Hello,

We run photo points on indoor observation decks and want a self-service robot photographer: a six-axis collaborative arm that works the camera, on a wheeled cabinet with a studio flash on a mast. We would take 30 a year.

It should photograph visitors with the lens anywhere from 1.35 m to 1.8 m above the floor, and change views within 2 seconds. The arm must carry 5 kg at its tool face, including our 2.2 kg camera kit. The light's centre belongs at least 2 m up. Prints must come out no lower than 500 mm, away from where the arm works.

People stand close by. If the power fails, the arm must hold its load. The operator needs one stop at the cart and one to carry out of the arm's reach. The cart must stay upright on a 10° slope with the arm out sideways. Drinks will be spilt on it and must not reach the mains wiring.

Staff will push it, at times with 400 N, through 900 x 2,100 mm doorways and into a lift 1,400 mm deep, with the light taken off. Please stay below 220 kg. It gets one 220 V, 60 Hz, 10 A socket.

It must fit our 28 inch display (660 x 395 mm, VESA 100), a 15 inch touch monitor, cameras with a 1/4-20 thread and flash heads for a 16 mm spigot. The tool face should be ISO 9409-1-50-4-M6.

We aim at a build cost below 24,000 euros per cart, with at most 10,000 euros of one-off tooling. I understand that you cut, weld and machine in-house, and buy in castings, forgings, extrusions, mouldings, printed parts, gears and electronics.

Regards,
Head of Visitor Services

The designer's answer:

**What the brief asks of the machine**

The arm's hardest static case is stretched out level. From shoulder axis to last wrist centre it measures 425 + 392 + 111 = 928 mm; with the first wrist bent, the tool face gets out to 817 + √(111² + 97²) = 964 mm. I size for 5 kg with the 2.2 kg camera kit on top: 7.2 × 9.81 × 0.964 = 68 N m, and about 126 N m with the arm's own weight, an estimate to be tested. The cart's hardest case is that arm out sideways on the slope.

**Where the arm stands**

1. *Arm at the front, on a leaning pedestal.* The base stands 318 mm ahead of the cabinet's middle, 925 mm up. The display reaches 650 mm ahead, so 318 + 928 − 650 = 596 mm of reach is left in front of it. A base in the middle would leave 278 mm. The pedestal leans 27.5°; an upright one on the same foot would lose 107 mm.

2. *Link lengths of 425 and 392 mm.* For the high view the first wrist stands at 1,094 + 425 cos 8° + 392 cos 14° = 1,895 mm, with the lens at about 2.0 m. For the low view it is at 1,094 + 425 cos 62° − 392 cos 46° = 1,021 mm, with the lens at about 1.2 m.

3. *Weight low down instead of outriggers.* Outriggers would trip visitors. The floor plate is 8 mm steel, 636 × 886 mm, and its 35 kg is ballast. Four rubber-padded levelling feet stand at ±216 and ±352 mm, clear of the swivelling tyres. On the 10° slope, with arm and door out, the weight should fall 185 mm from the middle, inside the 216.

**Joints that hold, move and let go**

4. *Two joint sizes, three of each.* The small joint cannot hold the shoulder, and a large one at the wrist would be ten times too strong and ride at the arm's end. Both use a frameless motor and a 100:1 strain-wave set. The rigid ring turns the output, which makes the ratio 101.

| Axis | Needs | Has, rated / peak |
|---|---|---|
| Base | mainly acceleration | 140 / 204 N m |
| Shoulder | about 126 N m | 140 / 204 N m |
| Elbow | less, on a 539 mm lever | 140 / 204 N m |
| Wrist 1 | about 13.6 N m | 14 / 36 N m |
| Wrists 2, 3 | less, on shorter levers | 14 / 36 N m |

   The large motor gives 2 × 101 × 0.7 = 141 N m. At 180°/s it turns at 3,030 rpm, within its rated 3,050. The small motor could give 0.4 × 101 × 0.6 = 24 N m, but its reducer sets the rating. A crossed-roller bearing takes each joint's tilting load.

5. *A brake that slips.* When the brake supply drops, a spring pushes a pin into a toothed star on the motor shaft. A rigid star would shock the reducer, so this one is squeezed between bronze washers by disc springs. At a friction of 0.15 it holds 2 × 0.15 × 470 N × 13.3 mm × 101 = 189 N m at a large joint, 1.5 times the need. Each clutch is measured and shimmed. The brakes have their own supply wire, so a motor driven by a falling arm cannot hold a pin in.

6. *Tubes between cast joints.* The upper arm is a Ø86 × 3 mm 6061 tube, the forearm Ø76 × 3. At the upper tube's skimmed end, 126 N m gives 126,000 / 12,980 = 10 MPa, perhaps three times that beside the Ø4 pin hole. Spigots join the links: 16 radial M4 screws and a Ø5 dowel at large joints, eight M3 and a Ø3 dowel at small ones. Rubber bands cover the screws.

**A cabinet for mains, prints and spilt drinks**

7. *Welded tube frame with 2 mm skins.* Eighteen 40 × 40 × 2 mm tubes carry the loads. A 15 mm plate on four leaning posts takes the arm. The hood is welded to both decks from side to side, and leads pass through grommets. The pedestal's Ø8 vent is under its front brow; in the sloping back, a drink spilt on top would run into it.

   Drinks running down the right side would enter bare fan slots, so a welded steel hood covers each fan's slots from above, in front and at both ends. It ends 66 mm below the fan's middle and the lowest slot 51 mm, so it hangs 15 mm lower. Its open bottom of 136 × 43 = 5,848 mm² is no tighter than the slots, at about 5,500. The fans sit on studs, as the hoods cover their corners. A short hood keeps drips off the mains inlet. Foam rubber fills the door's 3 mm gap, and a rubber frame covers the 0.5 mm gap round the touch monitor.

8. *Printer on the right side.* It hangs in a cradle under the deck, with its tray 583 to 633 mm above the floor. The controller keeps the arm off that side. The service door is on the left.

9. *Two stops.* One is recessed in the rear panel. The other is on the arm's pendant, whose 3 m of free lead winds on two horns under the pedestal's front brow.

10. *Handle and mast.* The push bar is solid Ø28 aluminium on brackets 512 mm apart. A 400 N push at its middle gives 400 × 512 / 4 / 2,155 = 24 MPa. The mast telescopes: at its working height of 2,305 mm it would not pass the doors.

**Current and cables**

The arm's 48 V supply gives 1,000 W, or 21 A, so power and ground cores are 2.5 mm². With a signal core they run through the hollow joints from board to board, wound loosely so that each joint's turn is shared along them. Clamps above each socket take the pull. A separate corrugated conduit hangs outside on two holders. All equipment at its peak draws 2,100 / 220 = 9.5 A.

**Making 30 carts within the tooling budget**

- Joint housings, elbow: sand-cast A356, milled. At 90 housings of each size a year, patterns should fit the tooling limit where dies would not, and hollow shapes from solid would waste metal.
- Motor cases, adapters, base, tool flange, tube fittings: turned 6061, then drilled or milled; they are round and need close seats.
- Motor shafts: turned 42CrMo4, hardened and ground.
- Output flanges: turned C45. Brake stars: laser-cut C45, hardened and ground flat.
- Cable plates: laser-cut 6 mm 6061, bored and tapped.
- Link tubes, push bar, camera bracket: turned 6061. Cable tubes: ground stainless steel.
- Friction washers: laser-cut bronze. Wear rings: turned acetal. Bands: moulded NBR. Drive boards: FR4, made outside.
- Caps, bus clamps, cord horns, stop recess: printed PA12, with no mould.
- Frame: sawn S235 tube; floor and arm plates laser cut and tapped.
- Skins, door, shelf, display bracket, fan and inlet hoods: laser-cut DC01, bent where needed, powder coated.
- Mast foot and socket: stainless steel, cut and welded.
- Bought: motors, reducers, bearings, encoders, solenoids, control box, computer, printer, screens, camera, flash, mast, castors, feet, seals, hinges and latch.

**Putting it together and getting back in**

1. Weld the frame on the floor plate, then posts, arm plate, shelf, skins, and the fan and inlet hoods; coat.
2. Fit castors, feet, electrics, screens, printer, push bar and door, with the seals round monitor and door.
3. Build each joint on the bench: motor and reducer from the front, brake, board and encoders from the back. Measure the clutch's slip before the board goes on.
4. Dowel and bolt the base. Add joints and links outward, threading the cores with their plugs on and sliding each rubber band over its screws.
5. Plug in and clamp the cores, close the caps.
6. Mount camera, conduit, mast and flash. Test earth and stops, then teach the views.

For service, a cap's four screws open a joint's electronics. The set-screwed encoder rings come off for a change of board or clutch. Paper is loaded from outside with the door locked.

**Check against the brief**

Two changes called for below have still to be drawn into the model: scanners that watch for people, and seals at the flash lead and the stop recess. No cart may be released until both are in.

- Lens height 1.35 to 1.8 m: met, 1.2 to 2.0 m.
- View change in 2 s: to be tested. The largest shoulder move, 132°, should take 132 / 180 + 0.4 = 1.1 s, but axes moving together share 1,000 W.
- 5 kg payload: to be tested. The estimate is 126 of 140 N m with the camera added on top; wrist 1 has only 3% in hand, and that with the load's centre at the tool face. Centred on the lens axis, 68 mm further out, those 7.2 kg would overload it. The brief's 5 kg in all would need about 3.2 + 5 × 9.81 × 0.198 = 13 N m there, so the wrist's own share of 3.2 must be confirmed by weighing its parts.
- Light at 2 m: met, 2.3 m at the softbox's mouth.
- Prints above 500 mm: met, 583 mm. Only software keeps the arm off that side, which is to be tested.
- People close by: not met. The arm could strike someone at the print tray or in front, so safety laser scanners low on the cabinet must stop it while anyone is within its reach, at the monitor and the print tray too, and let it go on once they have left. Their places and fields have to be worked out from its stopping distance, and they add to the cost.
- Holding without power: met by calculation, 189 against 126 N m at the shoulder and 23 against 13.6 at wrist 1; each clutch is proved on the bench.
- Two stops: met; the pendant has 3 m of lead, against 0.96 m from the shoulder to the tool face and the camera beyond it.
- 10° slope: to be tested; 31 mm in hand by estimate.
- Spills: not met as drawn, and to be tested once two last gaps are closed. The 6 mm flash lead passes the deck in a grommet with a 7 mm bore, and a drink that ran in along it would drip from its spare coil on to the back of the mains inlet; the bore must be 6 mm. The stop recess has an open 0.3 mm gap down either side, which needs a bead of silicone. The fan slots can be reached only from below, past a hood that hangs 15 mm lower; the mains inlet has its own hood, the door and the monitor are sealed, and the vent is under the front brow. Whether the fans still cool the cabinet behind their hoods is to be tested too, and whether a drink running down the right side gets into the 220 V printer by its open tray; if it does, the tray needs a hood.
- 400 N push: met, 24 MPa in a bar that yields at 240 or more; its brackets press straight on the frame's rear rail.
- Doorway: met, about 740 of 900 mm wide with the arm parked, 1,920 of 2,100 mm high with the mast lowered and the light off.
- Lift: met, 1,180 of 1,400 mm long.
- Mass: met, 191 of 220 kg by estimate, before the scanners.
- Socket: to be tested. The peaks add up to 9.5 of 10 A, and a poor power factor could use up the rest. Below 2,100 / 2,200 = 0.95 it would, and the control box's current limit must then come down. Every mains unit must be ordered for 60 Hz.
- Display, monitor, camera, flash and tool interfaces: met, with holes 100 mm apart, a window for a 338 × 266 mm bezel, a 1/4-20 screw, a 16 mm spigot, and four M6 on a 50 mm circle round a 31.5 mm recess.
- Cost and tooling: not costed; parts, casting patterns and the bands' moulds must be priced before release. Sand casting, laser cutting, printing and only two joint sizes serve them.

Still open: a pin dropped at full speed can put about 360 N m on a large reducer that bears 369; with so little in hand, such a drop is to be tested on a bench joint before release, and the clutches shimmed to slip lower if the reducer suffers.

Trade-offs I accept: joint limits are in software, so the cores depend on it. An unpowered arm can be forced aside. The ventilated cabinet is for indoors only.

design.py (build123d, millimetres) builds the pieces and their assembly, and ends with product, the parts list, where each made piece names the folder of its shop programs. Its other words: bodies: what moves as one, the first standing still; joins: how the copies of a body hold; joints: a tree, each at 0 in the pose drawn; stops: copies that meet at the end of a range; couples: gears, screws, belts and cables; cables: drawn only; order: each copy with the way it comes from, and how far; show: about six seconds of the product at work; yearly: how many are made in a year; spec: the ratings, loads, sizes and flows of such a product; drives: what moves each axis; tools: tool points with their payload; tolerances: datums, sizes and fits that matter, by piece. Part 1 of 5:

FILE: design.py
"""Robot photographer: a six-axis collaborative arm with a camera, on a wheeled cabinet with a flash mast."""

import math
from collections import defaultdict
from functools import cache

from build123d import *


# ---------------------------------------------------------------- cabinet (front is +y)
WIDTH, LENGTH, SKIRT, DECK, TOP = 640, 890, 80, 720, 925
SKIN = 2
HALF_W, HALF_L = WIDTH / 2, LENGTH / 2
IN_W, IN_L = HALF_W - SKIN, HALF_L - SKIN
LEAN, HOOD_REAR, HOOD_FRONT = 27.5, 92, 333  # the pedestal leans forward from these two lines on the deck
UPSTAND_Y, UPSTAND = HOOD_REAR + 4, 16  # the deck's edge, turned up inside the pedestal
HOOD_SHIFT = (TOP - DECK) * math.tan(math.radians(LEAN))
TUBE, TUBE_WALL, TUBE_R = 40, 2, 4  # frame
FLOOR_T, FLOOR_TOP = 8, 90  # the floor plate is also the ballast
PLATE_T, PLATE_Y = 15, (203, 425)  # arm plate
RAIL_X, RAIL_Y = IN_W - TUBE / 2, IN_L - TUBE / 2
RAIL_LOW, RAIL_HIGH = FLOOR_TOP + TUBE / 2, DECK - SKIN - TUBE / 2
UPRIGHT_L, CROSS_L, SIDE_L, DECK_RAIL_L = RAIL_HIGH - RAIL_LOW - TUBE, 2 * IN_W, 2 * (IN_L - TUBE), 2 * (IN_W - TUBE)
POST_RISE, POST_Y, DECK_RAIL_Y = TOP - DECK - PLATE_T, (128, 300), (70, -250)
DOOR_Y, DOOR_Z, DOOR_GAP = (-409.5, 440), (103, 668), 3
BUFFER_Y, BUFFER_Z, BUFFER_T = 422, (150, 620), 3.5  # squeezed into the door's gap
DOOR_SEAL = (-409, 412), (122, 665), 5  # its limits along and up, and its width; it passes outside the hinges' nuts
OPENING_Y, OPENING_Z = (-398, 400), (132, 655)
DOOR_FACE = -HALF_W - DOOR_GAP - SKIN
HINGE_Y, HINGE_Z, HINGE_LEAF, HINGE_T, HINGE_SIZE, HINGE_PITCH = -414, (202, 394, 586), 15, 3.5, 50, 30
HINGE_X = DOOR_FACE - HINGE_T
LATCH_Y, LATCH_Z, LATCH_CUP, LATCH_PITCH, LATCH_PIVOT = 368, 375, (38, 84), 102, 28
STIFFENER_Z, STIFFENER_L = (200, 580), 700
SCREEN, SCREEN_Z, SCREEN_STUDS = (338, 266), 466, (240, 300)  # bezel of a 15 inch open-frame touch screen, whose panel is 326.5 x 253.5
SCREEN_GLASS, SCREEN_DEPTH = (312, 236), 41  # it leaves 4 round the active area of 304 x 228
RECESS, RECESS_AT, RECESS_DEPTH, RECESS_FLOOR, RECESS_STUDS = (76, 100), (237, 578), 36, 4, (44, 124)
POWER_AT, BUTTON_HOLE = (239, 465), 22.3  # IEC 60947-5-1 panel hole
BAR_D, BAR_L, BAR_OUT, BAR_Z, BAR_PITCH, BAR_SEAT, BAR_HEAD = 28, 586, 70, 688, 512, 5, 11
BRACKET, BRACKET_PITCH, BRACKET_THREADS, SADDLE = (36, 20), 20, (13, 15), 3
CASTOR_AT, CASTOR_PITCH, WHEEL_D, TRAIL = (275, 290), 52, 60, 25
FOOT_AT = (216, 352)  # clear of the swivelling tyres; on a 10 degree slope, arm and door out to one side, the weight falls 185 from the middle
FOOT_R, FOOT_PAD = 22, 3  # rubber pads keep the cart from turning when the arm stops hard
VENT_D = 8  # under the pedestal's front brow, where nothing spilt runs in
ANTENNA_AT, ANTENNA = (237, 827), (36, 14, 62)  # base, tip, length
SHEET_HOLE = {3: 3.4, 4: 4.5, 5: 5.5, 6: 6.6, 8: 9, 2: 2.4, 2.5: 2.9}  # ISO 273 clearance holes
PITCH = {2: 0.4, 2.5: 0.45, 3: 0.5, 4: 0.7, 5: 0.8, 6: 1, 8: 1.25, 12: 1.75}
HEAD = {2: (3.8, 1.5), 2.5: (4.5, 2), 3: (5.5, 2.5), 4: (7, 3), 5: (8.5, 4), 6: (10, 5), 8: (13, 6)}  # ISO 4762: head, key
CLINCH, KEY_HOLE = {3: (4.2, 6.3, 1.5), 4: (5.4, 7.9, 2), 5: (6.4, 8.7, 2)}, 10  # self-clinching nuts: hole, body, height; way for a screw's head through a rail
NUT = {4: (7, 3.2), 12: (18, 10.8)}  # ISO 4032: across flats, height
RIVET_NUT = {4: (6, 12), 6: (9, 14)}

# equipment in the cabinet
CONTROL, CONTROL_AT = (420, 232, 174), (0, 200)
PRINTER, PRINTER_Y, PRINTER_GAP, PRINTER_FEET = (275, 366, 170), -90, 3, (220, 260, 190)  # its gap in the window; pitches of its feet, and their middle behind the face
SHELF_X, SHELF_TOP, SHELF_W, SHELF_SPAN, SHELF_FLANGE = 120, 478, 340, 300, 30
COMPUTER, COMPUTER_AT = (180, 190, 60), (-90, -160)
ROUTER, ROUTER_AT = (90, 80, 28), (125, -160)
EAR, EAR_T = 10, 2
FAN_AT, FAN_PITCH, FAN_HOLE, FAN_T, GUARD_T = ((-300, 230), (250, 560)), 105, 112, 25, 1.6
FAN_HOOD, INLET_HOOD = (140, 45, 136, 70), (90, 45, 18, 54)  # width, how far it stands out, how far it hangs down, and its rise over the opening's middle
INLET_AT, INLET_HOLE, INLET_PITCH, INLET_DEPTH, INLET_EARTH = (-330, 350), (28, 48), 40, 42, 16
DIN_Z, DIN_Y, DIN_L, DIN_STUDS = 350, -25, 280, 256
EARTH_AT, FLOOR_EARTH, DOOR_EARTH_Y, CORD_CLIP_AT = (-5, 200), (-255, -378), -310, (-190, 450)

# front display and its bracket
DISPLAY, DISPLAY_AT, DISPLAY_LEAN = (660, 395, 14), (576, 658), 18
DISPLAY_BACK, VESA, VESA_DROP = 26, 100, 50  # VESA MIS-D
STAY_T, STAY_W, STAY_FACE, STAY_FOOT_Z = 3, 160, 140, (512, RAIL_HIGH)

# mast and flash
MAST_AT, MAST_PLATE, MAST_BOLTS, MAST_PLATE_T = (263, -365), (100, 156), (72, 116), 5
GUSSET = (72, 70)  # under the one bolt of the mast's foot that misses the rails
SOCKET_D, SOCKET_WALL, SOCKET_L, SOCKET_KNOB, SOCKET_BOSS = 42, 3.2, 135, 112, (12, 8)
MAST_D, MAST_TOPS, SPIGOT = (35, 30, 25), (1790, 1860, 2245), (16, 60)
LAMP_PIVOT, LAMP_AHEAD, LAMP_RISE, LAMP_YAW, LAMP_TILT = 2338, 12, 98, 7.5, 26
LAMP_R, LAMP_REAR, LAMP_FRONT = 63, -200, 62
SOFTBOX = ((0, 140), (70, 295), (140, 400), (210, 455))  # along the axis, across
SOFTBOX_FLAP, SOFTBOX_HEM = 36, 30

# grommets: place, and a hole that passes the lead's plug
ARM_BUSH, PENDANT_BUSH, SCANNER_BUSH = ((-215, 318), 38), ((-215, 398), 20), ((-252, -391), 20)
LAMP_BUSH, DISPLAY_BUSH = ((MAST_AT[0] + 4, MAST_AT[1] - 30), 10), ((130, 600), 28)
ARM_LEAD, PENDANT_LEAD, SCANNER_LEAD, LAMP_LEAD, DISPLAY_LEADS = 10, 4, 3, 6, ((5, 6), (-6, 5))  # diameters; the display's two with their offsets
HORN, HORN_FLOOR, HORN_PITCH, HORN_Z, HORN_TURNS = (32, 50, 24), 5, 394, 835, 3  # the pendant's lead is wound on two horns: core, flange, length
SCANNER_AT, SCANNER_YAW, SCANNER_SCREWS = (-260, -400), 6, ((-5, 24), (23, 24))

# ---------------------------------------------------------------- arm
BASE_AT, SHOULDER, UPPER_ARM, FOREARM, FLANGE = (0, 318), 169.2, 425, 392, 96.7
POSE = (3, 70, -136, -24, 90, 10)  # degrees, from the arm standing straight up
BASE_R, BASE_BOLT_R, BASE_SEAT, BASE_PLUG_Z, BASE_PLUG_R, BASE_POCKET = 86.5, 75, 14, 35, 68, 16
BASE_DOWEL_DEPTH, BASE_SPOT_FACE, PLATE_DOWEL = 8, 32, (5.97, 7)  # ISO 2338 6 m6: H7 in the base, tight in the plate's blind holes
BASE_SLOT = 9  # the second dowel's seat is this long, so that the two pitches need not agree
UPPER_D, FORE_D, LINK_WALL, LINK_LAP, LINK_STOP = 86, 76, 3, 24, 2
NOSE_RIM, LINK_SKIM = 4, 0.5  # what is turned off a tube's wall for a seat
LINK_PIN, LINK_PIN_AT, UPPER_PIN_ANGLE, FORE_PIN_ANGLE = (4, 6), 18, 0, 180  # a cross pin clocks each end fitting on its tube
CASE_PIN, CASE_PIN_DEPTH, DOWEL_FIT = (3, 8), 6, 0.02  # it clocks the motor case; a dowel's hole is so much tighter or wider
CUT_ANGLE, CAP_ANGLE, CROWN_BEVEL = 36, 30, (3, 0.8)  # slant of the cap's seam; its screws from the branch; the bevel round its crown
ELBOW_CUT, ELBOW_CAP, ELBOW_SCREWS = 16, 19, (62, 72)
TOOL_R, TOOL_STEP, TOOL_PILOT, TOOL_BOLT_R, TOOL_SOCKET_Z = 31.5, 7, (31.5, 6), 25, 76.5  # ISO 9409-1-50-4-M6
TOOL_THREAD, TOOL_DOWEL_DEPTH, TOOL_ROOF, TOOL_SEAM, TEACH_ANGLE = 9, 6, 83, 69, -30
CONVERTER, CONVERTER_Y = (25.4, 14.5, 10), 11
CAMERA_PLATE_T, CLAMP_PITCH, CAMERA_Z = 5, 20, 32
PLAY, PILOT, GRIP, BOND, TUBE_BOND = 0.03, 0.015, 0.01, 0.05, 0.1  # on the radius: spigots, the reducer's pilots (ISO 286 grade 6 in H7, gauged), bearing seats, bonded seats, bonded link tubes
LEAD_IN, BAND_STRETCH = 0.5, 0.02
WEAR_T, WEAR_LIP = 0.7, 1.8  # in a gap of 1
PRELOAD, FLANGE_BOSS = 0.8, 7  # fitted height of the bearing's spring; the boss that lengthens the cable tube's seat
RING_T, RING_WALL, RING_DEPTH, GROOVE_W = 1.2, 1.75, 0.4, 1.25  # retaining rings and their grooves
WASHER_T, SHIM_T, DISCS = 1, 1, 5  # the brake's clutch: friction washers, shim pack, disc springs in series
TRACK_SCREW, MAGNET_SCREW, KEY_ANGLE = (3, 4), (2, 4), 204  # the encoder rings' set screws, and the free lane along which a key reaches them
RIDE, HEAD_T, TRACK_T, HUB_L, TUBE_FLAT = 0.2, 4, 2, 6, (0.3, 6)  # output encoder: gap, read head, ring, hub, seat of its set screw
BRAKE_SOCKET, BRAKE_PITCH, BRAKE_LEAD = (6, 4, 4), 2, 1
ENCODER_SOCKET, ENCODER_X, ENCODER_PITCH, ENCODER_LEAD = (10.5, 3.5, 5), 2, 1.5, 1.8
BOARD_T, BUSH_T, SOCKET_POST = 1.6, 1, 1.5
HOLDER_T, HOLDER_LIP, HEAD_W, HEAD_PITCH = 6, 1.2, 16, 11  # cable plate, the lip behind its bearing, read head and its screws
JAW, JAW_PITCH, JAW_SCREW, JAW_THREAD, JAW_SQUEEZE = (4, 21), 16, (2, 12), 5, 0.3  # the bus clamp's two jaws; their bores are so much under the cores
MOUNT_ANGLES, BRAKE_ANGLE, SOCKET_ANGLES = (60, 180, 300), 120, (240, 120)
# The bus is three loose, finely stranded FEP cores: 48 V and ground of 2.5 mm2, and a signal core with the CAN pair and the brake rail.
# Each: colour, diameter, side, and how far it lies toward the inside of an arch
CORES = (("red", 2.7, 1, -0.6), ("blue", 2, 0, 1.35), ("black", 2.7, -1, -0.6))
CORE_PITCH, POLE_PITCH, ARCH, BUS_PLUG, BUS_PINS = 1.45, 4.5, 7.5, 3.8, (1.9, 0.65)  # in the bundle; in a socket; rise over the bush; a plug; holes for power and signals
SIGNAL_PITCH = 1.27  # of the signal plug's three pins


class JointSize:
    """The sizes of a joint. Its z runs to the output, from where the branch (x) crosses the axis."""


def joint_size(**sizes):
    j = JointSize()
    vars(j).update(sizes)
    j.nose = j.span - j.neck  # front of the output flange
    j.skirt = j.span - j.branch  # back of the output flange
    j.brim_z = j.shoulder + 2 * j.plate
    j.bearing_z = j.brim_z + j.plate
    j.ring_z = j.bearing_z + j.lift + j.inner_w
    j.flange_z = j.ring_z + j.ring_w
    j.groove = round(0.77 * j.cord, 2)
    j.ball_top = j.ball_z + j.ball[2]
    j.hub_z = j.ball_z - GROOVE_W - 1.5
    j.star_z = j.case_z - (j.solenoid[2] - j.star_t) / 2
    j.clutch_z = j.star_z + WASHER_T + j.spring_l
    j.shim_z = j.star_z - j.star_t - WASHER_T - SHIM_T
    j.magnet_z = j.shim_z - GROOVE_W
    j.board_z = j.case_z - j.spacer
    j.board_top = j.board_z - BOARD_T
    j.plate_z = j.board_top - j.spacer
    j.track_z = j.plate_z + HEAD_T + RIDE
    j.tail_z = j.board_z + j.read_gap
    j.socket_z = j.board_top - j.socket[2]
    j.holder_z = j.plate_z - HOLDER_T
    j.tube_z = j.plate_z - j.tube_ball[2] - LEAD_IN
    j.crest = j.tube_z - BUSH_T - ARCH
    j.seal_z = j.flange_z + j.shaft_seal[2]
    j.boss_z = j.nose + FLANGE_BOSS
    j.front_z = j.cut_z - j.r * math.tan(math.radians(CUT_ANGLE))
    j.lug_z = j.shoulder - j.ledge - 16
    j.ledge_thread = j.outer_screw - 3 * j.plate - j.outer_w + 1.5 * PITCH[j.m]
    j.cap_thread = j.cap_screw - j.cap_seat + 1.5 * PITCH[j.cap_m]
    j.spigot_thread = j.radial_screw - (j.collar_r - 0.3 - j.spigot_r) + 1.5 * PITCH[j.m]
    j.key_depth = j.key[1] - (j.collar_r - 0.5 - j.spigot_r)
    j.key_floor = j.screw_row - j.key[0] / 2 - 0.3
    return j


LARGE = joint_size(
    name="Large", r=60, wall=5, face=73.4, span=148.4, branch=74, branch_r=59, neck=62, collar_r=57, spigot_r=52,
    cut_z=-18, top=-68, crown_r=45, crown_x=3, cap_wall=2.5, cap_r=55, cap_m=3, cap_seat=3, cap_screw=10, lug=4.5,
    # coupling, reducer and output bearing
    radials=16, screw_row=67.5, key=(5, 10),
    seat_r=55, shoulder=39, ledge=10, plate=3, m=4, bolts=12, outer_r=51, inner_r=38.5, outer_screw=35, inner_screw=20, radial_screw=10,
    brim_r=43, cup_r=31.3, bore_r=34, split_r=44, outer_w=18, inner_w=20, lift=0.7, ring_r=43, ring_w=10, pilot=2, cord=1.5, brim_seal=90, ring_seal=66,
    # motor
    case_r=45, case_z=-10, floor_z=-1, stator_r=42.5, gap_r=26, stack=(8, 31), coil=6, yoke_r=16, ball=(25, 37, 7), ball_z=35.5, hub_r=23,
    hollow_r=9, tail_r=11, flat=10.2, cam_r=11, cam_grip=0.025, shaft_seal=(20, 26, 4), tube=(15, 1), tube_ball=(15, 24, 5), lead=(2.4, 30, 11), lead_lane=46, lead_slot=6, phase_socket=(5.4, 11),
    # brake, encoders and board
    star_r=20, star_root=15.5, star_t=2, tooth=5, disc=(0.8, 1.35), spring_l=4.7, spring_force=470, disc_play=0.2, shim_d=30, solenoid=(24, 12, 11), ears=(30, 10), pin=5, guide=6, stroke=4.5,
    magnet_r=17, read_gap=2, board_r=46, board_flat=44, mount_r=37, mount_m=3, spacer=16, rim_socket_r=40, socket=(6, 14, 10), socket_r=30, lead_hole=1.9, lane=51)
SMALL = joint_size(
    name="Small", r=38, wall=3.5, face=55, span=110.7, branch=54.7, branch_r=37, neck=45, collar_r=36, spigot_r=32.5,
    cut_z=-11.5, top=-52, crown_r=30, crown_x=-1, cap_wall=2, cap_r=33.5, cap_m=2.5, cap_seat=2.5, cap_screw=8, lug=3.5,
    # coupling, reducer and output bearing
    radials=8, screw_row=49.2, key=(3, 8),
    seat_r=35, shoulder=30, ledge=8, plate=2.5, m=3, bolts=8, outer_r=32, inner_r=22, outer_screw=25, inner_screw=16, radial_screw=8,
    brim_r=27, cup_r=18, bore_r=19, split_r=26.5, outer_w=12.5, inner_w=14.6, lift=0.5, ring_r=25, ring_w=6.5, pilot=1.5, cord=1, brim_seal=56, ring_seal=37,
    # motor
    case_r=27, case_z=-3, floor_z=4, stator_r=25, gap_r=15, stack=(10, 24), coil=4.5, yoke_r=9.5, ball=(15, 24, 5), ball_z=28, hub_r=15,
    hollow_r=5.5, tail_r=7, flat=6.4, cam_r=6.75, cam_grip=0.02, shaft_seal=(13, 19, 3), tube=(10, 1), tube_ball=(10, 19, 5), lead=(1.4, 18.5, 7), lead_lane=28.1, lead_slot=4, phase_socket=(3.6, 8),
    # brake, encoders and board
    star_r=12.5, star_root=9.5, star_t=1.5, tooth=3.2, disc=(0.4, 0.7), spring_l=2.4, spring_force=92, disc_play=0.1, shim_d=20, solenoid=(14.5, 9, 8), ears=(18.5, 7), pin=3, guide=4, stroke=3,
    magnet_r=11, read_gap=2, board_r=29, board_flat=27, mount_r=21.5, mount_m=2.5, spacer=14, rim_socket_r=24.5, socket=(6, 14, 8), socket_r=21, lead_hole=1.2, lane=31.6)
BASE_H = SHOULDER - LARGE.skirt
UPPER_L = UPPER_ARM - 2 * (LARGE.branch + LINK_STOP)
FORE_L = FOREARM - LARGE.branch - LINK_STOP - SMALL.branch - NOSE_RIM
HOLDER_STEM, CONDUIT_D = 70, 28

# ---------------------------------------------------------------- features that many pieces share
UP = (Align.CENTER, Align.CENTER, Align.MIN)
DOWN = (Align.CENTER, Align.CENTER, Align.MAX)
CUT = Mode.SUBTRACT


def polar(r, angle, z=0):
    return Vector(r * math.cos(math.radians(angle)), r * math.sin(math.radians(angle)), z)


def facing(at, way, x=None):
    """A place whose z points along way."""
    return Plane(origin=at, z_dir=way, x_dir=x).location


def corners(w, h, x=0, y=0):
    return [(x + a * w / 2, y + b * h / 2) for b in (-1, 1) for a in (-1, 1)]


def bolt_circle(r, count, z, start=None):
    start = 180 / count if start is None else start
    return [Pos(polar(r, start + 360 * k / count, z)) for k in range(count)]


def radial_circle(r, count, z):
    return [facing(polar(r, a, z), polar(1, a)) for a in (360 * (k + 0.5) / count for k in range(count))]


def section(points, plane=Plane.XZ):
    """A closed outline. A third number breaks that corner: a chamfer, or a radius if it is negative."""
    spots = [Vector(*p[:2]) for p in points]
    ends = []
    for k, p in enumerate(points):
        a, b = (spots[k - 1] - spots[k]).normalized(), (spots[(k + 1) % len(spots)] - spots[k]).normalized()
        size, half = p[2] if len(p) > 2 else 0, math.radians(a.get_angle(b)) / 2
        back = size if size >= 0 else -size / math.tan(half)
        crown = spots[k] + (a + b).normalized() * size * (1 - 1 / math.sin(half)) if size < 0 else None
        ends.append((spots[k] + a * back, crown, spots[k] + b * back))
    with BuildSketch(plane) as sketch:
        with BuildLine():
            for k, (start, crown, end) in enumerate(ends):
                if (start - ends[k - 1][2]).length > 1e-6:
                    Line(ends[k - 1][2], start)
                if crown is not None:
                    ThreePointArc(start, crown, end)
                elif (end - start).length > 1e-6:
                    Line(start, end)
        make_face()
    return sketch.sketch


def turn(points, mode=Mode.ADD, at=Location()):
    """Revolves an outline of (radius, z)."""
    revolve(at * section(points), Axis.Z.located(at), mode=mode)


def ring(inner, outer, z0, z1, edge=0.0, mode=Mode.ADD, at=Location()):
    bore = edge if inner else 0
    turn([(inner, z0, bore), (outer, z0, edge), (outer, z1, edge), (inner, z1, bore)], mode, at)


def block(x, y, z, r=0.0, along=Axis.Z, mode=Mode.ADD, edge=0.0):
    """A box between limits. r rounds the edges along an axis, edge all others."""
    with BuildPart(mode=Mode.PRIVATE) as box:
        with Locations((min(x), min(y), min(z))):
            Box(*(abs(v[1] - v[0]) for v in (x, y, z)), align=Align.MIN)
        if r:
            fillet(box.edges().filter_by(along), r)
        if edge:
            ends = box.faces().sort_by(along)
            fillet(ends[0].edges() + ends[-1].edges(), edge)
    add(box.part, mode=mode)


def across(size):
    return -size / 2, size / 2


def holes(places, d, depth, above=0.0):
    """Holes that run down each place's z."""
    with Locations(*[p * Pos(0, 0, above) for p in places]):
        Cylinder(d / 2, depth + above, align=DOWN, mode=CUT)


def blind_threads(places, m, depth, above=0.0):
    holes(places, m, depth, above)
    holes(places, m - PITCH[m], depth + 2 * PITCH[m])


def countersinks(places, m, depth):
    head, bore = 1.12 * m, SHEET_HOLE[m] / 2
    for at in places:
        turn([(0, 0.5), (head + 0.5, 0.5), (bore, bore - head), (bore, -depth), (0, -depth)], CUT, at)


def fold(path, t, width):
    """A bent strip across x. path: (y, z) of one face, with the metal on its right."""
    spots = [Vector(*p) for p in path]
    ways = [(b - a).normalized() for a, b in zip(spots, spots[1:])]
    face, back = [], []
    for k, p in enumerate(spots):
        a, b = ways[max(k - 1, 0)], ways[min(k, len(ways) - 1)]
        q = p + Vector(a.Y + b.Y, -a.X - b.X) * t / (1 + a.dot(b))
        radii = (0, 0) if k in (0, len(ways)) else (-t, -2 * t) if a.cross(b).Z > 0 else (-2 * t, -t)
        face.append((p.X, p.Y, radii[0]))
        back.append((q.X, q.Y, radii[1]))
    extrude(section(face + back[::-1], Plane.YZ), width / 2, both=True)


# ---------------------------------------------------------------- standard parts
def hex_socket(af, top, depth):
    with BuildSketch(Plane.XY.offset(top)) as key:
        RegularPolygon(af / 2, 6, major_radius=False)
    extrude(key.sketch, -depth, mode=CUT)


def hexagon(af, z0, z1):
    with BuildSketch(Plane.XY.offset(z0)) as flats:
        RegularPolygon(af / 2, 6, major_radius=False)
    extrude(flats.sketch, z1 - z0)


def make_cap_screw(m, length):
    with BuildPart() as p:
        turn([(0, -length), (m / 2, -length, 0.12 * m), (m / 2, 0), (HEAD[m][0] / 2, 0), (HEAD[m][0] / 2, m, 0.1 * m), (0, m)])
        hex_socket(HEAD[m][1], m, 0.55 * m)
    return p.part


def make_flat_screw(m, length):
    with BuildPart() as p:
        turn([(0, -length), (m / 2, -length, 0.1 * m), (m / 2, -0.62 * m), (1.12 * m, 0), (0, 0)])
        hex_socket(0.65 * m, 0, 0.44 * m)
    return p.part


def make_button_screw(m, length):
    with BuildPart() as p:
        turn([(0, -length), (m / 2, -length, 0.12 * m), (m / 2, 0), (0.95 * m, 0), (0.95 * m, 0.1 * m), (0.75 * m, 0.4 * m), (0.4 * m, 0.55 * m), (0, 0.55 * m)])
        hex_socket(0.62 * m, 0.55 * m, 0.35 * m)
    return p.part


def make_nut(m):
    with BuildPart() as p:
        hexagon(NUT[m][0], 0, NUT[m][1])
        Cylinder(m / 2, NUT[m][1], align=UP, mode=CUT)
    return p.part


def make_lock_nut(m):
    with BuildPart() as p:
        hexagon(NUT[m][0], 0, NUT[m][1])
        turn([(0, NUT[m][1]), (3.3, NUT[m][1]), (3.3, 5, 0.5), (0, 5)])
        Cylinder(m / 2, 5, align=UP, mode=CUT)
    return p.part


def make_set_screw(m, length):
    with BuildPart() as p:
        turn([(0, -length), (m / 2, -length, 0.12 * m), (m / 2, 0), (0, 0)])
        hex_socket(m / 2, 0, 0.52 * m)
    return p.part


def make_clinch_nut(m):
    hole, body, height = CLINCH[m]
    with BuildPart() as p:
        turn([(m / 2, -0.9), (hole / 2, -0.9), (hole / 2, 0), (body / 2, 0), (body / 2, height), (m / 2, height)])
    return p.part


def make_lock_washer():
    with BuildPart() as p:
        ring(2.15, 4, 0, 0.5)
    return p.part


def make_earth_lug():
    with BuildPart() as p:
        with BuildSketch():
            with Locations((0, 4)):
                SlotCenterToCenter(8, 8, 90)
            Circle(2.15, mode=CUT)
        extrude(amount=0.8)
        block(across(4.5), (7, 18), (0, 4.5), 1.5, Axis.Y)
    return p.part


def make_door_buffer():
    with BuildPart() as p:
        turn([(0, 0), (5, 0), (4.2, -BUFFER_T), (0, -BUFFER_T)])
    return p.part


def make_stud(length=12):
    with BuildPart() as p:
        turn([(0, 0), (2, 0), (2, length, 0.48), (0, length)])
    return p.part


def make_dowel(d, length):
    with BuildPart() as p:
        ring(0, d / 2, 0, length, min(0.1 * d, 0.5))
    return p.part


def retaining_ring(inner, z):
    """An open ring of constant section."""
    with BuildPart() as p:
        ring(inner, inner + RING_WALL, z, z + RING_T)
        block((0, inner + 2 * RING_WALL), across(0.25 * inner), (z, z + RING_T), mode=CUT)
    return p.part


def make_rivet_nut(m):
    with BuildPart() as p:
        ring(m / 2, RIVET_NUT[m][0] / 2, -RIVET_NUT[m][1], 0)
    return p.part


CORD_EYE = Pos(0, -13, 5)


def make_cord_clip():
    with BuildPart() as p:
        block(across(12), (-13, 6), (0, 1), 2)
        ring(LAMP_LEAD / 2, 4.8, -6, 6, at=CORD_EYE * Rot(0, 90, 0))
        holes([Pos(0, 0, 1)], SHEET_HOLE[4], 1)
    return p.part


def o_ring(bore, cord):
    with BuildPart() as p:
        Torus((bore + cord) / 2, cord / 2)
    return p.part


def make_tube_bush(j):
    r, wall = j.tube[0] / 2 - j.tube[1], j.tube[1] / 2
    with BuildPart() as p:
        turn([(r - wall, -5), (r + 0.1, -5, 0.3), (r + 0.1, 0), (r + 2, 0), (r + 2, BUSH_T, 0.4), (r - wall, BUSH_T, 0.4)])
    return p.part


def grommet(hole, wall, *leads):
    """A flange above the wall, a barb below it, and a bore (offset, diameter) for each lead."""
    r = hole / 2 + 0.1
    with BuildPart() as p:
        turn([(0, -wall - 4), (r - 0.6, -wall - 4), (r + 0.8, -wall), (r, -wall), (r, 0), (r + 2, 0), (r + 2, 2, 0.8), (0, 2)])
        for x, d in leads:
            holes([Pos(x, 0, 2)], d, wall + 6)
    return p.part


def make_arm_bush():
    return grommet(ARM_BUSH[1], SKIN, (0, ARM_LEAD))


def make_pendant_bush():
    return grommet(PENDANT_BUSH[1], SKIN, (0, PENDANT_LEAD))


def make_scanner_bush():
    return grommet(SCANNER_BUSH[1], SKIN, (0, SCANNER_LEAD))


def make_lamp_bush():
    return grommet(LAMP_BUSH[1], SKIN + MAST_PLATE_T, (0, LAMP_LEAD + 1))


def make_display_bush():
    return grommet(DISPLAY_BUSH[1], SKIN, *DISPLAY_LEADS)


# ---------------------------------------------------------------- joint housings and caps
ALONG_X = facing((0, 0, 0), (1, 0, 0), (0, 0, 1))


def seam(j):
    """The slanted face between housing and cap; its z points out, into the cap."""
    return facing((0, 0, j.cut_z), (-math.sin(math.radians(CUT_ANGLE)), 0, -math.cos(math.radians(CUT_ANGLE))), (0, 1, 0))


def cap_places(j):
    spot = polar(j.cap_r, CAP_ANGLE)
    return [seam(j) * Pos(y, u) for y, u in corners(2 * spot.Y, 2 * spot.X / math.cos(math.radians(CUT_ANGLE)))]


def collar_screws(j, z):
    """Countersunk heads round a collar, sunk so that the band lies flat over them."""
    return radial_circle(j.collar_r - 0.3, j.radials, z)


def key_slot(j, at):
    """Open to the collar's end, for the spigot's dowel; the band hides it."""
    with Locations(at * Pos(j.spigot_r - 1, 0, j.key_floor)):
        Box(j.collar_r - j.spigot_r + 2, j.key[0] + DOWEL_FIT, j.branch - j.key_floor, align=(Align.MIN, Align.CENTER, Align.MIN), mode=CUT)


def cut_collar(j, at):
    """Machines a branch's end: the band's seat, the bore for a spigot, its screws and its key."""
    turn([(j.collar_r, j.neck), (j.r + 9, j.neck), (j.r + 9, j.branch + 9), (j.collar_r, j.branch + 9)], CUT, at)
    turn([(0, j.neck), (j.spigot_r, j.neck), (j.spigot_r, j.branch - LEAD_IN), (j.spigot_r + LEAD_IN, j.branch), (j.collar_r, j.branch), (j.collar_r, j.branch + 9), (0, j.branch + 9)], CUT, at)
    countersinks([at * p for p in collar_screws(j, j.screw_row)], j.m, j.collar_r - j.spigot_r + 1)
    key_slot(j, at)


def branch_room(j, start, end):
    inner, step = j.branch_r - j.wall, j.spigot_r - 2
    return [(0, start), (inner, start), (inner, j.neck - 11), (step, j.neck - 5), (step, end), (0, end)]


def cap_lugs(places, lug, depth):
    """Takes a lug for each cap screw out of a casting's room; it runs out to the wall."""
    for at in places:
        with BuildSketch(Plane(at).offset(4)) as sketch:
            with Locations((math.copysign(15, at.position.Y), 0)):
                SlotCenterToCenter(30, 2 * lug)
        extrude(sketch.sketch, -depth - 4, mode=CUT)


@cache
def housing_body(j, stock=0):
    """Barrel and branch, blended where they meet."""
    with BuildPart() as p:
        with Locations(Pos(0, 0, j.face + 20) * Rot(0, 0, 180)):
            Cylinder(j.r, j.face + j.r + 40, align=DOWN)
        with Locations(ALONG_X):
            Cylinder(j.branch_r, j.branch + 2 * stock, align=UP)
        fillet([e for e in p.edges() if e.geom_type not in (GeomType.LINE, GeomType.CIRCLE)], 4)
        split(bisect_by=Plane.XY.offset(j.face + 2 * stock), keep=Keep.BOTTOM)
    return p.part


@cache
def housing_room(j, stock=0, reach=10):
    """The cored hollow, with the ledge that carries the drive."""
    inner, ledge_r, under = j.r - j.wall, j.case_r + 1 - stock, j.shoulder - j.ledge
    with BuildPart() as p:
        turn(branch_room(j, 0, j.branch + reach), at=ALONG_X)
        extrude(section([(-j.r, under - 2), (0, under - 4), (j.r, under - 2), (j.r, j.r + 5), (-j.r, j.r + 5)], Plane.YZ.offset(-1)), j.neck + 1 + stock, dir=(1, 0, 0), mode=CUT)
        turn([(0, j.front_z - reach), (inner, j.front_z - reach), (inner, under - 5), (ledge_r, under - 5 + 6 * (inner - ledge_r) / (inner - j.case_r - 1)), (ledge_r, j.shoulder + stock / 2),
              (j.seat_r - stock, j.shoulder + stock, -stock), (j.seat_r - stock, j.face + reach), (0, j.face + reach)], at=Rot(0, 0, 180))
        cap_lugs(cap_places(j), j.lug, j.cap_screw + 1)
    return p.part


def case_pin(j, z):
    return Pos(j.outer_r, 0, z)


def make_housing(j):
    with BuildPart() as p:
        add(housing_body(j))
        split(bisect_by=Plane(seam(j)), keep=Keep.BOTTOM)
        add(housing_room(j), mode=CUT)
        turn([(0, j.lug_z), (j.case_r + 1, j.lug_z), (j.case_r + 1, j.shoulder), (j.seat_r, j.shoulder), (j.seat_r, j.face - LEAD_IN), (j.seat_r + LEAD_IN, j.face), (0, j.face)], CUT, Rot(0, 0, 180))
        cut_collar(j, ALONG_X)
        blind_threads(bolt_circle(j.outer_r, j.bolts, j.shoulder), j.m, j.ledge_thread)
        holes([case_pin(j, j.shoulder)], CASE_PIN[0] - DOWEL_FIT, CASE_PIN_DEPTH)
        blind_threads(cap_places(j), j.cap_m, j.cap_thread)
    return p.part


def cap_body(j, wall=0.0):
    """Lofted from the slanted seam to the flat round crown."""
    slope, rows = math.tan(math.radians(CUT_ANGLE)), []
    for rise, shrink in ((0, 0), (0.35, 0.02), (0.65, 0.16), (0.87, 0.5), (1, 1)):
        r, x = j.r + (j.crown_r - j.r) * shrink - wall * (1 - 0.4 * shrink), j.crown_x * shrink
        z, tilt = j.cut_z + (j.top + wall - j.cut_z) * rise, math.atan(slope * (1 - rise))
        with BuildSketch(Plane((x, 0, z), (math.cos(tilt), 0, -math.sin(tilt)), (math.sin(tilt), 0, math.cos(tilt)))) as row:
            Ellipse(r / math.cos(tilt), r)
        rows.append(row.sketch)
    with BuildPart(mode=Mode.PRIVATE) as p:
        loft(rows)
    return p.part


def hollow_cap(room, places, m, seat, boss):
    with BuildPart(mode=Mode.PRIVATE) as hollow:
        add(room)
        holes(places, 2 * boss, 2, 40)
    add(hollow.part, mode=CUT)
    holes(places, SHEET_HOLE[m], 1, seat + 1)
    holes([at * Pos(0, 0, seat) for at in places], HEAD[m][0] + 0.8, 0, 40)


def make_cap(j):
    with BuildPart() as p:
        add(cap_body(j))
        w, deep = CROWN_BEVEL
        turn([(j.crown_r - 2 * w, j.top - deep), (j.crown_r, j.top + deep), (j.crown_r + 2 * w, j.top + deep), (j.crown_r + 2 * w, j.top - deep)], CUT, Pos(j.crown_x, 0))
        hollow_cap(cap_body(j, j.cap_wall), cap_places(j), j.cap_m, j.cap_seat, j.lug + 0.3)
    return p.part


def make_band(j):
    with BuildPart() as p:
        w, bore = j.branch - j.neck, round(j.collar_r * (1 - BAND_STRETCH), 1)
        turn([(bore, 0), (j.r + 0.5, 0, -1), (j.r + 0.5, w, -1), (bore, w)])
    return p.part


def make_wear_ring(j):
    """Pressed into the housing's mouth; the next link shuts it in."""
    bore, lip = j.spigot_r + 0.3, j.seat_r + 4 * GRIP
    with BuildPart() as p:
        turn([(bore, -WEAR_LIP), (lip, -WEAR_LIP, 0.3), (lip, 0), (j.branch_r, 0), (j.branch_r, WEAR_T), (bore, WEAR_T)])
    return p.part


# ---------------------------------------------------------------- inside a joint
def mount_places(j, z):
    return [Pos(polar(j.mount_r, a, z)) for a in MOUNT_ANGLES]


def ear_places(j, z):
    return [Rot(0, 0, BRAKE_ANGLE) * Pos(j.ears[0], side * j.ears[1], z) for side in (-1, 1)]


def lead_places(j, z):
    return [Pos(j.lead[1], k * j.lead[2], z) for k in (-1, 0, 1)]


def brake_pads(j):
    return [Vector(x, j.rim_socket_r) for x in across(BRAKE_PITCH)]


def bus_socket(j, angle):
    """Its y points to the 48 V pole, which is the one nearer the branch."""
    return Rot(0, 0, angle) * Pos(j.socket_r, 0) * Rot(0, 0, 180 * (angle < 180))


def make_motor_case(j):
    """The rear bearing slides in its seat, against a spring."""
    front, seat, lip = j.shoulder + j.plate, j.ball[1] / 2 + GRIP, j.floor_z - j.ball[2] - PRELOAD
    with BuildPart() as p:
        turn([(seat - 1.5, j.case_z), (j.case_r, j.case_z, 1), (j.case_r, j.shoulder), (j.seat_r - PILOT, j.shoulder, LEAD_IN), (j.seat_r - PILOT, front, 0.3),
              (j.stator_r + BOND, front, LEAD_IN), (j.stator_r + BOND, j.stack[0]), (j.stator_r - 1.5, j.stack[0]), (j.stator_r - 1.5, j.floor_z),
              (seat, j.floor_z, 0.3), (seat, lip), (seat - 1.5, lip)])
        holes(bolt_circle(j.outer_r, j.bolts, front), SHEET_HOLE[j.m], j.plate)
        holes(mount_places(j, j.floor_z), j.mount_m, j.floor_z - j.case_z)
        holes(ear_places(j, j.floor_z), j.cap_m, j.floor_z - j.case_z)
        holes([case_pin(j, front)], CASE_PIN[0] + 0.2, j.plate)
        with BuildSketch(Plane.XY.offset(j.case_z)):  # the motor's plug passes this slot
            with Locations((j.lead[1], 0)):
                SlotCenterToCenter(2 * j.lead[2], j.lead_slot, 90)
        extrude(amount=j.floor_z - j.case_z, mode=CUT)
    return p.part


def turned_adapter(j):
    back, seat, gland = j.shoulder + j.plate, j.ball[1] / 2 - GRIP / 2, j.brim_seal / 2 + j.cord
    with BuildPart(mode=Mode.PRIVATE) as p:
        turn([(seat, j.hub_z, 0.3), (j.hub_r, j.hub_z, LEAD_IN), (j.hub_r, back - 2), (j.stator_r, back - 2, LEAD_IN), (j.stator_r, back), (j.seat_r - PILOT, back, LEAD_IN),
              (j.seat_r - PILOT, j.brim_z, 0.3), (gland, j.brim_z), (gland, j.brim_z - j.groove), (seat - 1, j.brim_z - j.groove), (seat - 1, j.ball_top), (seat, j.ball_top)])
    return p.part


def seat_groove(j):
    """(radius of its floor, where it starts)"""
    return j.ball[1] / 2 + RING_DEPTH, j.ball_z - GROOVE_W


def make_adapter(j):
    """Its bearing stands between a lip and a retaining ring, and takes the wave generator's thrust both ways."""
    r, z = seat_groove(j)
    with BuildPart() as p:
        add(turned_adapter(j))
        ring(0, r, z, z + GROOVE_W, mode=CUT)
        holes(bolt_circle(j.outer_r, j.bolts, j.brim_z), SHEET_HOLE[j.m], j.plate)
    return p.part


def make_seat_ring(j):
    return retaining_ring(seat_groove(j)[0] - RING_WALL, j.ball_z - RING_T)


def shaft_steps(j):
    """From the tail to the nose: (radius, where that step ends)."""
    seat, shoulder = j.ball[0] / 2 + GRIP / 2, j.ball[0] / 2 + 1.3
    return [(j.tail_r - GRIP, j.clutch_z), (seat, j.floor_z), (shoulder, j.stack[0] - 3), (j.yoke_r + 1.5, j.stack[0]), (j.yoke_r - BOND, j.stack[1] + 1),
            (shoulder, j.ball_z), (seat, j.ball_top + GROOVE_W + 2), (j.ball[0] / 2 - 0.2, j.ring_z + 0.5), (j.cam_r + j.cam_grip, j.flange_z - 0.5), (j.shaft_seal[0] / 2, j.seal_z - 0.5)]


def turned_shaft(j, steps):
    z, points = j.tail_z, []
    for k, (r, end) in enumerate(steps):
        lower, higher = steps[k - 1][0] if k else 0, steps[k + 1][0] if k + 1 < len(steps) else 0
        points += [(r, z, 0.3 if r - lower > 0.9 else 0), (r, end, 0.3 if r - higher > 0.9 else max(r - higher, 0))]
        z = end
    with BuildPart(mode=Mode.PRIVATE) as p:
        turn(points + [(j.hollow_r, z), (j.hollow_r, j.tail_z)])
    return p.part


def shaft_grooves(j):
    """In front of the locating bearing, and behind the clutch's shims."""
    return (j.ball[0] / 2 - RING_DEPTH, j.ball_top), (j.tail_r - RING_DEPTH, j.magnet_z)


def make_motor_shaft(j):
    with BuildPart() as p:
        add(turned_shaft(j, shaft_steps(j)))
        for r, z in shaft_grooves(j):
            ring(r, r + 1, z, z + GROOVE_W, mode=CUT)
        block((j.flat, j.tail_r + 1), across(20), (j.tail_z, j.clutch_z), mode=CUT)
    return p.part


def make_shaft_ring(j):
    return retaining_ring(*shaft_grooves(j)[0])


def make_clutch_ring(j):
    return retaining_ring(shaft_grooves(j)[1][0], j.shim_z - RING_T)


def output_screws(j):
    return bolt_circle(j.inner_r, j.bolts, j.nose - j.m - 0.2)


def spigot_threads(j, z):
    return radial_circle(j.spigot_r - PLAY, j.radials, z)


def spigot_key(j, z):
    """A dowel stands out of each spigot: it clocks the coupling and takes its torque."""
    return facing((j.spigot_r, 0, z), (1, 0, 0))


def make_output_flange(j):
    """The cable tube's seat is bored in one holding with the recess that centres the flange."""
    gland, tube_r = j.ring_seal / 2 + j.cord, j.tube[0] / 2
    with BuildPart() as p:
        turn([(j.ring_r + PILOT, j.skirt, LEAD_IN), (j.spigot_r - PLAY, j.skirt, 0.3), (j.spigot_r - PLAY, j.nose, 0.8), (tube_r + 5, j.nose), (tube_r + 5, j.boss_z, LEAD_IN),
              (tube_r - j.tube[1], j.boss_z, 0.4), (tube_r - j.tube[1], j.boss_z - 1), (tube_r, j.boss_z - 1), (tube_r, j.seal_z, LEAD_IN),
              (j.shaft_seal[1] / 2, j.seal_z), (j.shaft_seal[1] / 2, j.flange_z + j.groove, LEAD_IN), (gland, j.flange_z + j.groove), (gland, j.flange_z), (j.ring_r + PILOT, j.flange_z)])
        holes(output_screws(j), SHEET_HOLE[j.m], j.nose - j.m - 0.2 - j.flange_z)
        holes(output_screws(j), HEAD[j.m][0] + 0.5, 0, j.m + 1)
        blind_threads(spigot_threads(j, j.span - j.screw_row), j.m, j.spigot_thread, 1)
        holes([spigot_key(j, j.span - j.screw_row)], j.key[0] - DOWEL_FIT, j.key_depth)
    return p.part


def set_screw(flat, size, z):
    """Its tip stands on a flat that faces +x."""
    return facing((flat + size[1], 0, z), (1, 0, 0))


def track_screw(j):
    return set_screw(j.tube[0] / 2 - TUBE_FLAT[0], TRACK_SCREW, j.track_z + TRACK_T + HUB_L / 2)


def magnet_screw(j):
    return set_screw(j.flat, MAGNET_SCREW, (j.magnet_z + j.tail_z) / 2)


def tube_seats(j):
    """(radius, from, to): a sliding fit for the rear bearing and the encoder's hub, and a press fit in the output flange."""
    return (j.tube[0] / 2 - GRIP / 2, j.tube_z, j.seal_z - 1), (j.tube[0] / 2 + 1.5 * GRIP, j.seal_z - 1, j.boss_z - 1)


def make_cable_tube(j):
    """Both seats are ground in one holding. Its flat brings the output encoder back to the joint's zero."""
    r, z = j.tube[0] / 2, track_screw(j).position.Z
    (slide, back, step), (press, _, front) = tube_seats(j)
    with BuildPart() as p:
        turn([(r - j.tube[1], back), (slide, back, 0.3), (slide, step), (press, step), (press, front, 0.3), (r - j.tube[1], front)])
        block((r - TUBE_FLAT[0], r), across(r), [z + half for half in across(TUBE_FLAT[1])], mode=CUT)
    return p.part


def make_brake_star(j):
    """It turns on the shaft's tail, squeezed between the two friction washers. Both faces are ground after hardening."""
    with BuildPart() as p:
        with BuildSketch() as star:
            with PolarLocations(0, 3, 30, 180):
                Rectangle(2 * j.star_r + 2, j.tooth)
            Circle(j.star_r, mode=Mode.INTERSECT)
            Circle(j.star_root)
            fillet([v for v in star.vertices() if math.hypot(v.X, v.Y) < j.star_root + 0.1], 0.6)
            Circle(j.tail_r + 0.15, mode=CUT)
        extrude(amount=j.star_t)
    return p.part


def make_friction_washer(j):
    """Keyed on the shaft's flat."""
    with BuildPart() as p:
        with BuildSketch():
            Circle(j.star_root)
            with BuildSketch(mode=CUT):
                Circle(j.tail_r + 0.1)
                with Locations((j.flat + 0.1, 0)):
                    Rectangle(5, 20, align=(Align.MIN, Align.CENTER), mode=CUT)
        extrude(amount=WASHER_T)
    return p.part


def make_clutch_spring(j):
    """Disc springs in series, from the shaft's shoulder to the first washer; the last rim is drawn 0.2 into that washer."""
    t, pitch, edges = j.disc[0], (j.spring_l + 0.2) / DISCS, (j.tail_r + j.disc_play, j.star_root)
    with BuildPart() as p:
        for k in range(DISCS):
            near, far, z = edges[k % 2], edges[1 - k % 2], j.clutch_z - k * pitch
            lap = 0.02 * (k > 0)  # where two discs bear on each other
            turn([(near, z + lap), (near, z - t), (far, z - pitch), (far, z - pitch + t)])
    return p.part


def make_clutch_shim(j):
    """The pack that sets the slip torque; it is made up in steps of 0.1."""
    with BuildPart() as p:
        ring(j.tail_r, j.shim_d / 2, j.shim_z, j.shim_z + SHIM_T)
    return p.part


def head_screws(j, z):
    return [Pos(j.magnet_r + 1.5, y, z) for y in across(HEAD_PITCH)]


def head_lead(j, z):
    return Vector(j.magnet_r + 2.8, 0, z)


def jaw_screws(j, angle, r):
    return [Rot(0, 0, angle) * facing((r, y, j.plate_z - HOLDER_T / 2), (1, 0, 0)) for y in across(JAW_PITCH)]


def jaw_threads(j):
    return [at for angle in SOCKET_ANGLES for at in jaw_screws(j, angle, j.socket_r - JAW[0])]

def cut_cable_plate(j):
    """Its two flats for the bus clamps stand back from the sockets, so that the plugs go straight in."""
    reach = j.socket_r - JAW[0]
    with BuildPart(mode=Mode.PRIVATE) as p:
        with BuildSketch(Plane.XY.offset(j.holder_z)):
            Circle(j.magnet_r + 2)
            with PolarLocations(j.mount_r / 2, 3, MOUNT_ANGLES[0]):
                SlotCenterToCenter(j.mount_r, 3 * j.mount_m)
            with Locations(*[Rot(0, 0, angle) * Pos(reach / 2, 0) for angle in SOCKET_ANGLES]):
                Rectangle(reach, JAW[1] + 1)
            Rectangle(j.magnet_r + 4.5, HEAD_W + 1, align=(Align.MIN, Align.CENTER))
            with Locations(head_lead(j, 0) + (2, 0, 0)):
                SlotCenterToCenter(4, ENCODER_LEAD + 1.2, mode=CUT)
            Circle(j.tube_ball[1] / 2 - HOLDER_LIP, mode=CUT)
        extrude(amount=HOLDER_T)
    return p.part


def make_cable_plate(j):
    """It holds the cable tube's rear bearing, and carries the read head and the bus clamps."""
    with BuildPart() as p:
        add(cut_cable_plate(j))
        seat, floor = j.tube_ball[1] / 2 - GRIP / 2, j.plate_z - j.tube_ball[2]
        turn([(0, floor), (seat, floor), (seat, j.plate_z - 0.3), (seat + 0.3, j.plate_z), (0, j.plate_z)], CUT)
        holes(mount_places(j, j.plate_z), SHEET_HOLE[j.mount_m], HOLDER_T)
        holes(head_screws(j, j.plate_z), SHEET_HOLE[2], HOLDER_T)
        blind_threads(jaw_threads(j), JAW_SCREW[0], JAW_THREAD)
    return p.part


def make_bus_jaw():
    """Two of them, face to face, pinch the three cores above their plugs; z = 0 is the face between them."""
    with BuildPart() as p:
        block(across(HOLDER_T), across(JAW[1]), (0, JAW[0]), 1)
        for _, d, side, _ in CORES:
            r, end = (d - JAW_SQUEEZE) / 2, HOLDER_T / 2
            turn([(0, -end), (r + 0.4, -end), (r, 0.8 - end), (r, end - 0.8), (r + 0.4, end), (0, end)], CUT, Pos(0, side * POLE_PITCH) * ALONG_X)
        holes([Pos(0, y, JAW[0]) for y in across(JAW_PITCH)], SHEET_HOLE[JAW_SCREW[0]], JAW[0])
    return p.part


def socket_pins(j, angle):
    """48 V, ground, CAN high, CAN low and the brake rail, on the board, which lies upside down in the joint."""
    pins = [(bus_socket(j, angle) * Pos(x, y)).position for x, y in ((0, POLE_PITCH), (0, -POLE_PITCH), (SIGNAL_PITCH, 0), (0, 0), (-SIGNAL_PITCH, 0))]
    return [Pos(pin.X, -pin.Y, BOARD_T) for pin in pins]


def make_drive_board(j):
    """Its top faces the cap, and has all the sockets."""
    with BuildPart() as p:
        with BuildSketch():
            Circle(j.board_r)
            with Locations((j.board_flat, 0)):
                Rectangle(9, 2 * j.board_r, align=(Align.MIN, Align.CENTER), mode=CUT)
            Circle(j.tube[0] / 2 + 1, mode=CUT)
        extrude(amount=BOARD_T)
        holes(mount_places(j, BOARD_T), j.mount_m + 0.2, BOARD_T)
        holes([at for angle in SOCKET_ANGLES for at in socket_pins(j, angle)[:2]], BUS_PINS[0], BOARD_T)
        holes(lead_places(j, BOARD_T), j.lead_hole, BOARD_T)
    return p.part


def make_bus_socket(j):
    """With its three latching plugs, round for 48 V, flat for the signals and square for ground. Each passes the cable tubes on its finished core."""
    w, d, h = j.socket
    with BuildPart() as p:
        block(across(w), across(d), (0, h - 3), 0.6)
        ring(0, BUS_PLUG / 2, 0, h, 0.3, at=Pos(0, POLE_PITCH))
        block(across(BUS_PLUG), across(2.4), (0, h), 1)
        block(across(3.2), [y - POLE_PITCH for y in across(3.2)], (0, h), 0.9)
    return p.part


def make_phase_socket(j):
    """A keyed three-pole socket with the motor's plug; its posts lift it over the transistors."""
    w, h = j.phase_socket
    with BuildPart() as p:
        with BuildSketch(Plane.XY.offset(SOCKET_POST)):
            SlotCenterToCenter(2 * j.lead[2], w, 90)
        extrude(amount=h - SOCKET_POST)
        block((w / 2, w / 2 + 0.8), (j.lead[2] / 2 - 1, j.lead[2] / 2 + 1), (SOCKET_POST, h - 3))
        with GridLocations(1, j.lead[2], 1, 3):
            Cylinder(j.lead_hole / 2 + 0.4, SOCKET_POST, align=UP)
    return p.part


def make_encoder_socket():
    """A keyed six-pole socket with its plug."""
    w, d, h = ENCODER_SOCKET
    with BuildPart() as p:
        block(across(w), across(d), (0, h), 0.4)
        block(across(3), (d / 2, d / 2 + 0.6), (h - 2.5, h))
    return p.part


def make_brake_socket():
    """A keyed two-pole socket with its plug."""
    w, d, h = BRAKE_SOCKET
    with BuildPart() as p:
        block(across(w), across(d), (0, h), 0.4)
        block(across(1.5), (d / 2, d / 2 + 0.6), (h - 2.5, h))
    return p.part


def make_stator(j):
    with BuildPart() as p:
        turn([(j.gap_r, j.stack[0]), (j.stator_r, j.stack[0], LEAD_IN), (j.stator_r, j.stack[1], LEAD_IN), (j.gap_r, j.stack[1])])
        depth = j.stator_r - j.gap_r - 5
        with BuildSketch(Plane.XY.offset(j.stack[0] - j.coil)):
            with PolarLocations(j.gap_r + 1.5 + depth / 2, 12):
                RectangleRounded(depth, 0.46 * j.gap_r, 1.5)
        extrude(amount=j.stack[1] - j.stack[0] + 2 * j.coil)
    return p.part


def make_rotor(j):
    with BuildPart() as p:
        ring(j.yoke_r, j.gap_r - 0.5, *j.stack, 0.4)
        with Locations((0, 0, j.stack[0])), PolarLocations(j.gap_r - 1, 10):
            Box(4, 1, j.stack[1] - j.stack[0], align=UP, mode=CUT)
    return p.part


def ball_track(ball, gap):
    r, z, v = (ball[0] + 0.32 * (ball[1] - ball[0])) / 2 + gap, ball[2] / 2, ball[2] / 5
    return [(r, 0), (r, z - v), (r + v, z), (r, z + v), (r, ball[2])]


def make_bearing_inner(ball):
    """All ball bearings are of the sealed kind."""
    with BuildPart() as p:
        turn([(ball[0] / 2, 0, 0.3), *ball_track(ball, 0), (ball[0] / 2, ball[2], 0.3)])
    return p.part


def make_bearing_outer(ball):
    with BuildPart() as p:
        turn([(ball[1] / 2, ball[2], 0.3), (ball[1] / 2, 0, 0.3), *ball_track(ball, 0.1)])
    return p.part


def make_bearing_spring(j):
    """It takes up the shaft's end play, and stands 0.2 into the outer ring."""
    r, t = j.ball[1] / 2 - 0.2, 0.25
    bow = r**2 / (2 * (PRELOAD + 0.2 - t))
    with BuildPart() as p:
        ring(r - 2.3, r, 0, PRELOAD + 1)
        ring(bow, bow + t, -r - 1, r + 1, mode=Mode.INTERSECT, at=facing((0, 0, PRELOAD + 0.2 - t - bow), (0, 1, 0), (0, 0, -1)))
    return p.part


def make_shaft_seal(j):
    """It keeps the reducer's grease out of the hollow shaft; its lip is drawn into the shaft."""
    shaft, seat, w = j.shaft_seal[0] / 2, j.shaft_seal[1] / 2 + 0.1, j.shaft_seal[2]
    with BuildPart() as p:
        turn([(shaft + 0.3, 0), (shaft + 0.9, 0), (shaft + 1.2, w - 1), (seat - 1, w - 1), (seat - 1, 0), (seat, 0), (seat, w, 0.3), (shaft + 0.5, w), (shaft - 0.2, 0.8)])
    return p.part


def make_flexspline(j):
    """The hat: brim, diaphragm and toothed sleeve."""
    z, top = j.brim_z + 0.8, j.flange_z - 0.5
    with BuildPart() as p:
        turn([(j.brim_r, j.brim_z), (j.seat_r - PILOT, j.brim_z, LEAD_IN), (j.seat_r - PILOT, j.bearing_z), (j.brim_r, j.bearing_z), (j.brim_r, z + 0.6), (j.cup_r, z + 0.6),
              (j.cup_r, top), (j.cup_r - 0.6, top), (j.cup_r - 0.6, z), (j.brim_r, z)])
        holes(bolt_circle(j.outer_r, j.bolts, j.bearing_z), SHEET_HOLE[j.m], j.plate)
    return p.part


def make_wave_generator(j):
    """The cam in its thin ball bearing."""
    z0, z1, race = j.ring_z + 0.5, j.flange_z - 0.5, j.cup_r - 0.65
    ball = 0.17 * race
    with BuildPart() as p:
        ring(j.cam_r, race - ball - 1, z0, z1, 0.3)
        ring(race - 1.2, race, z0, z1, 0.3)
        with Locations((0, 0, (z0 + z1) / 2)), PolarLocations(race - 1.1 - ball / 2, 15):
            Cylinder(ball / 2 + 0.1, ball)
    return p.part
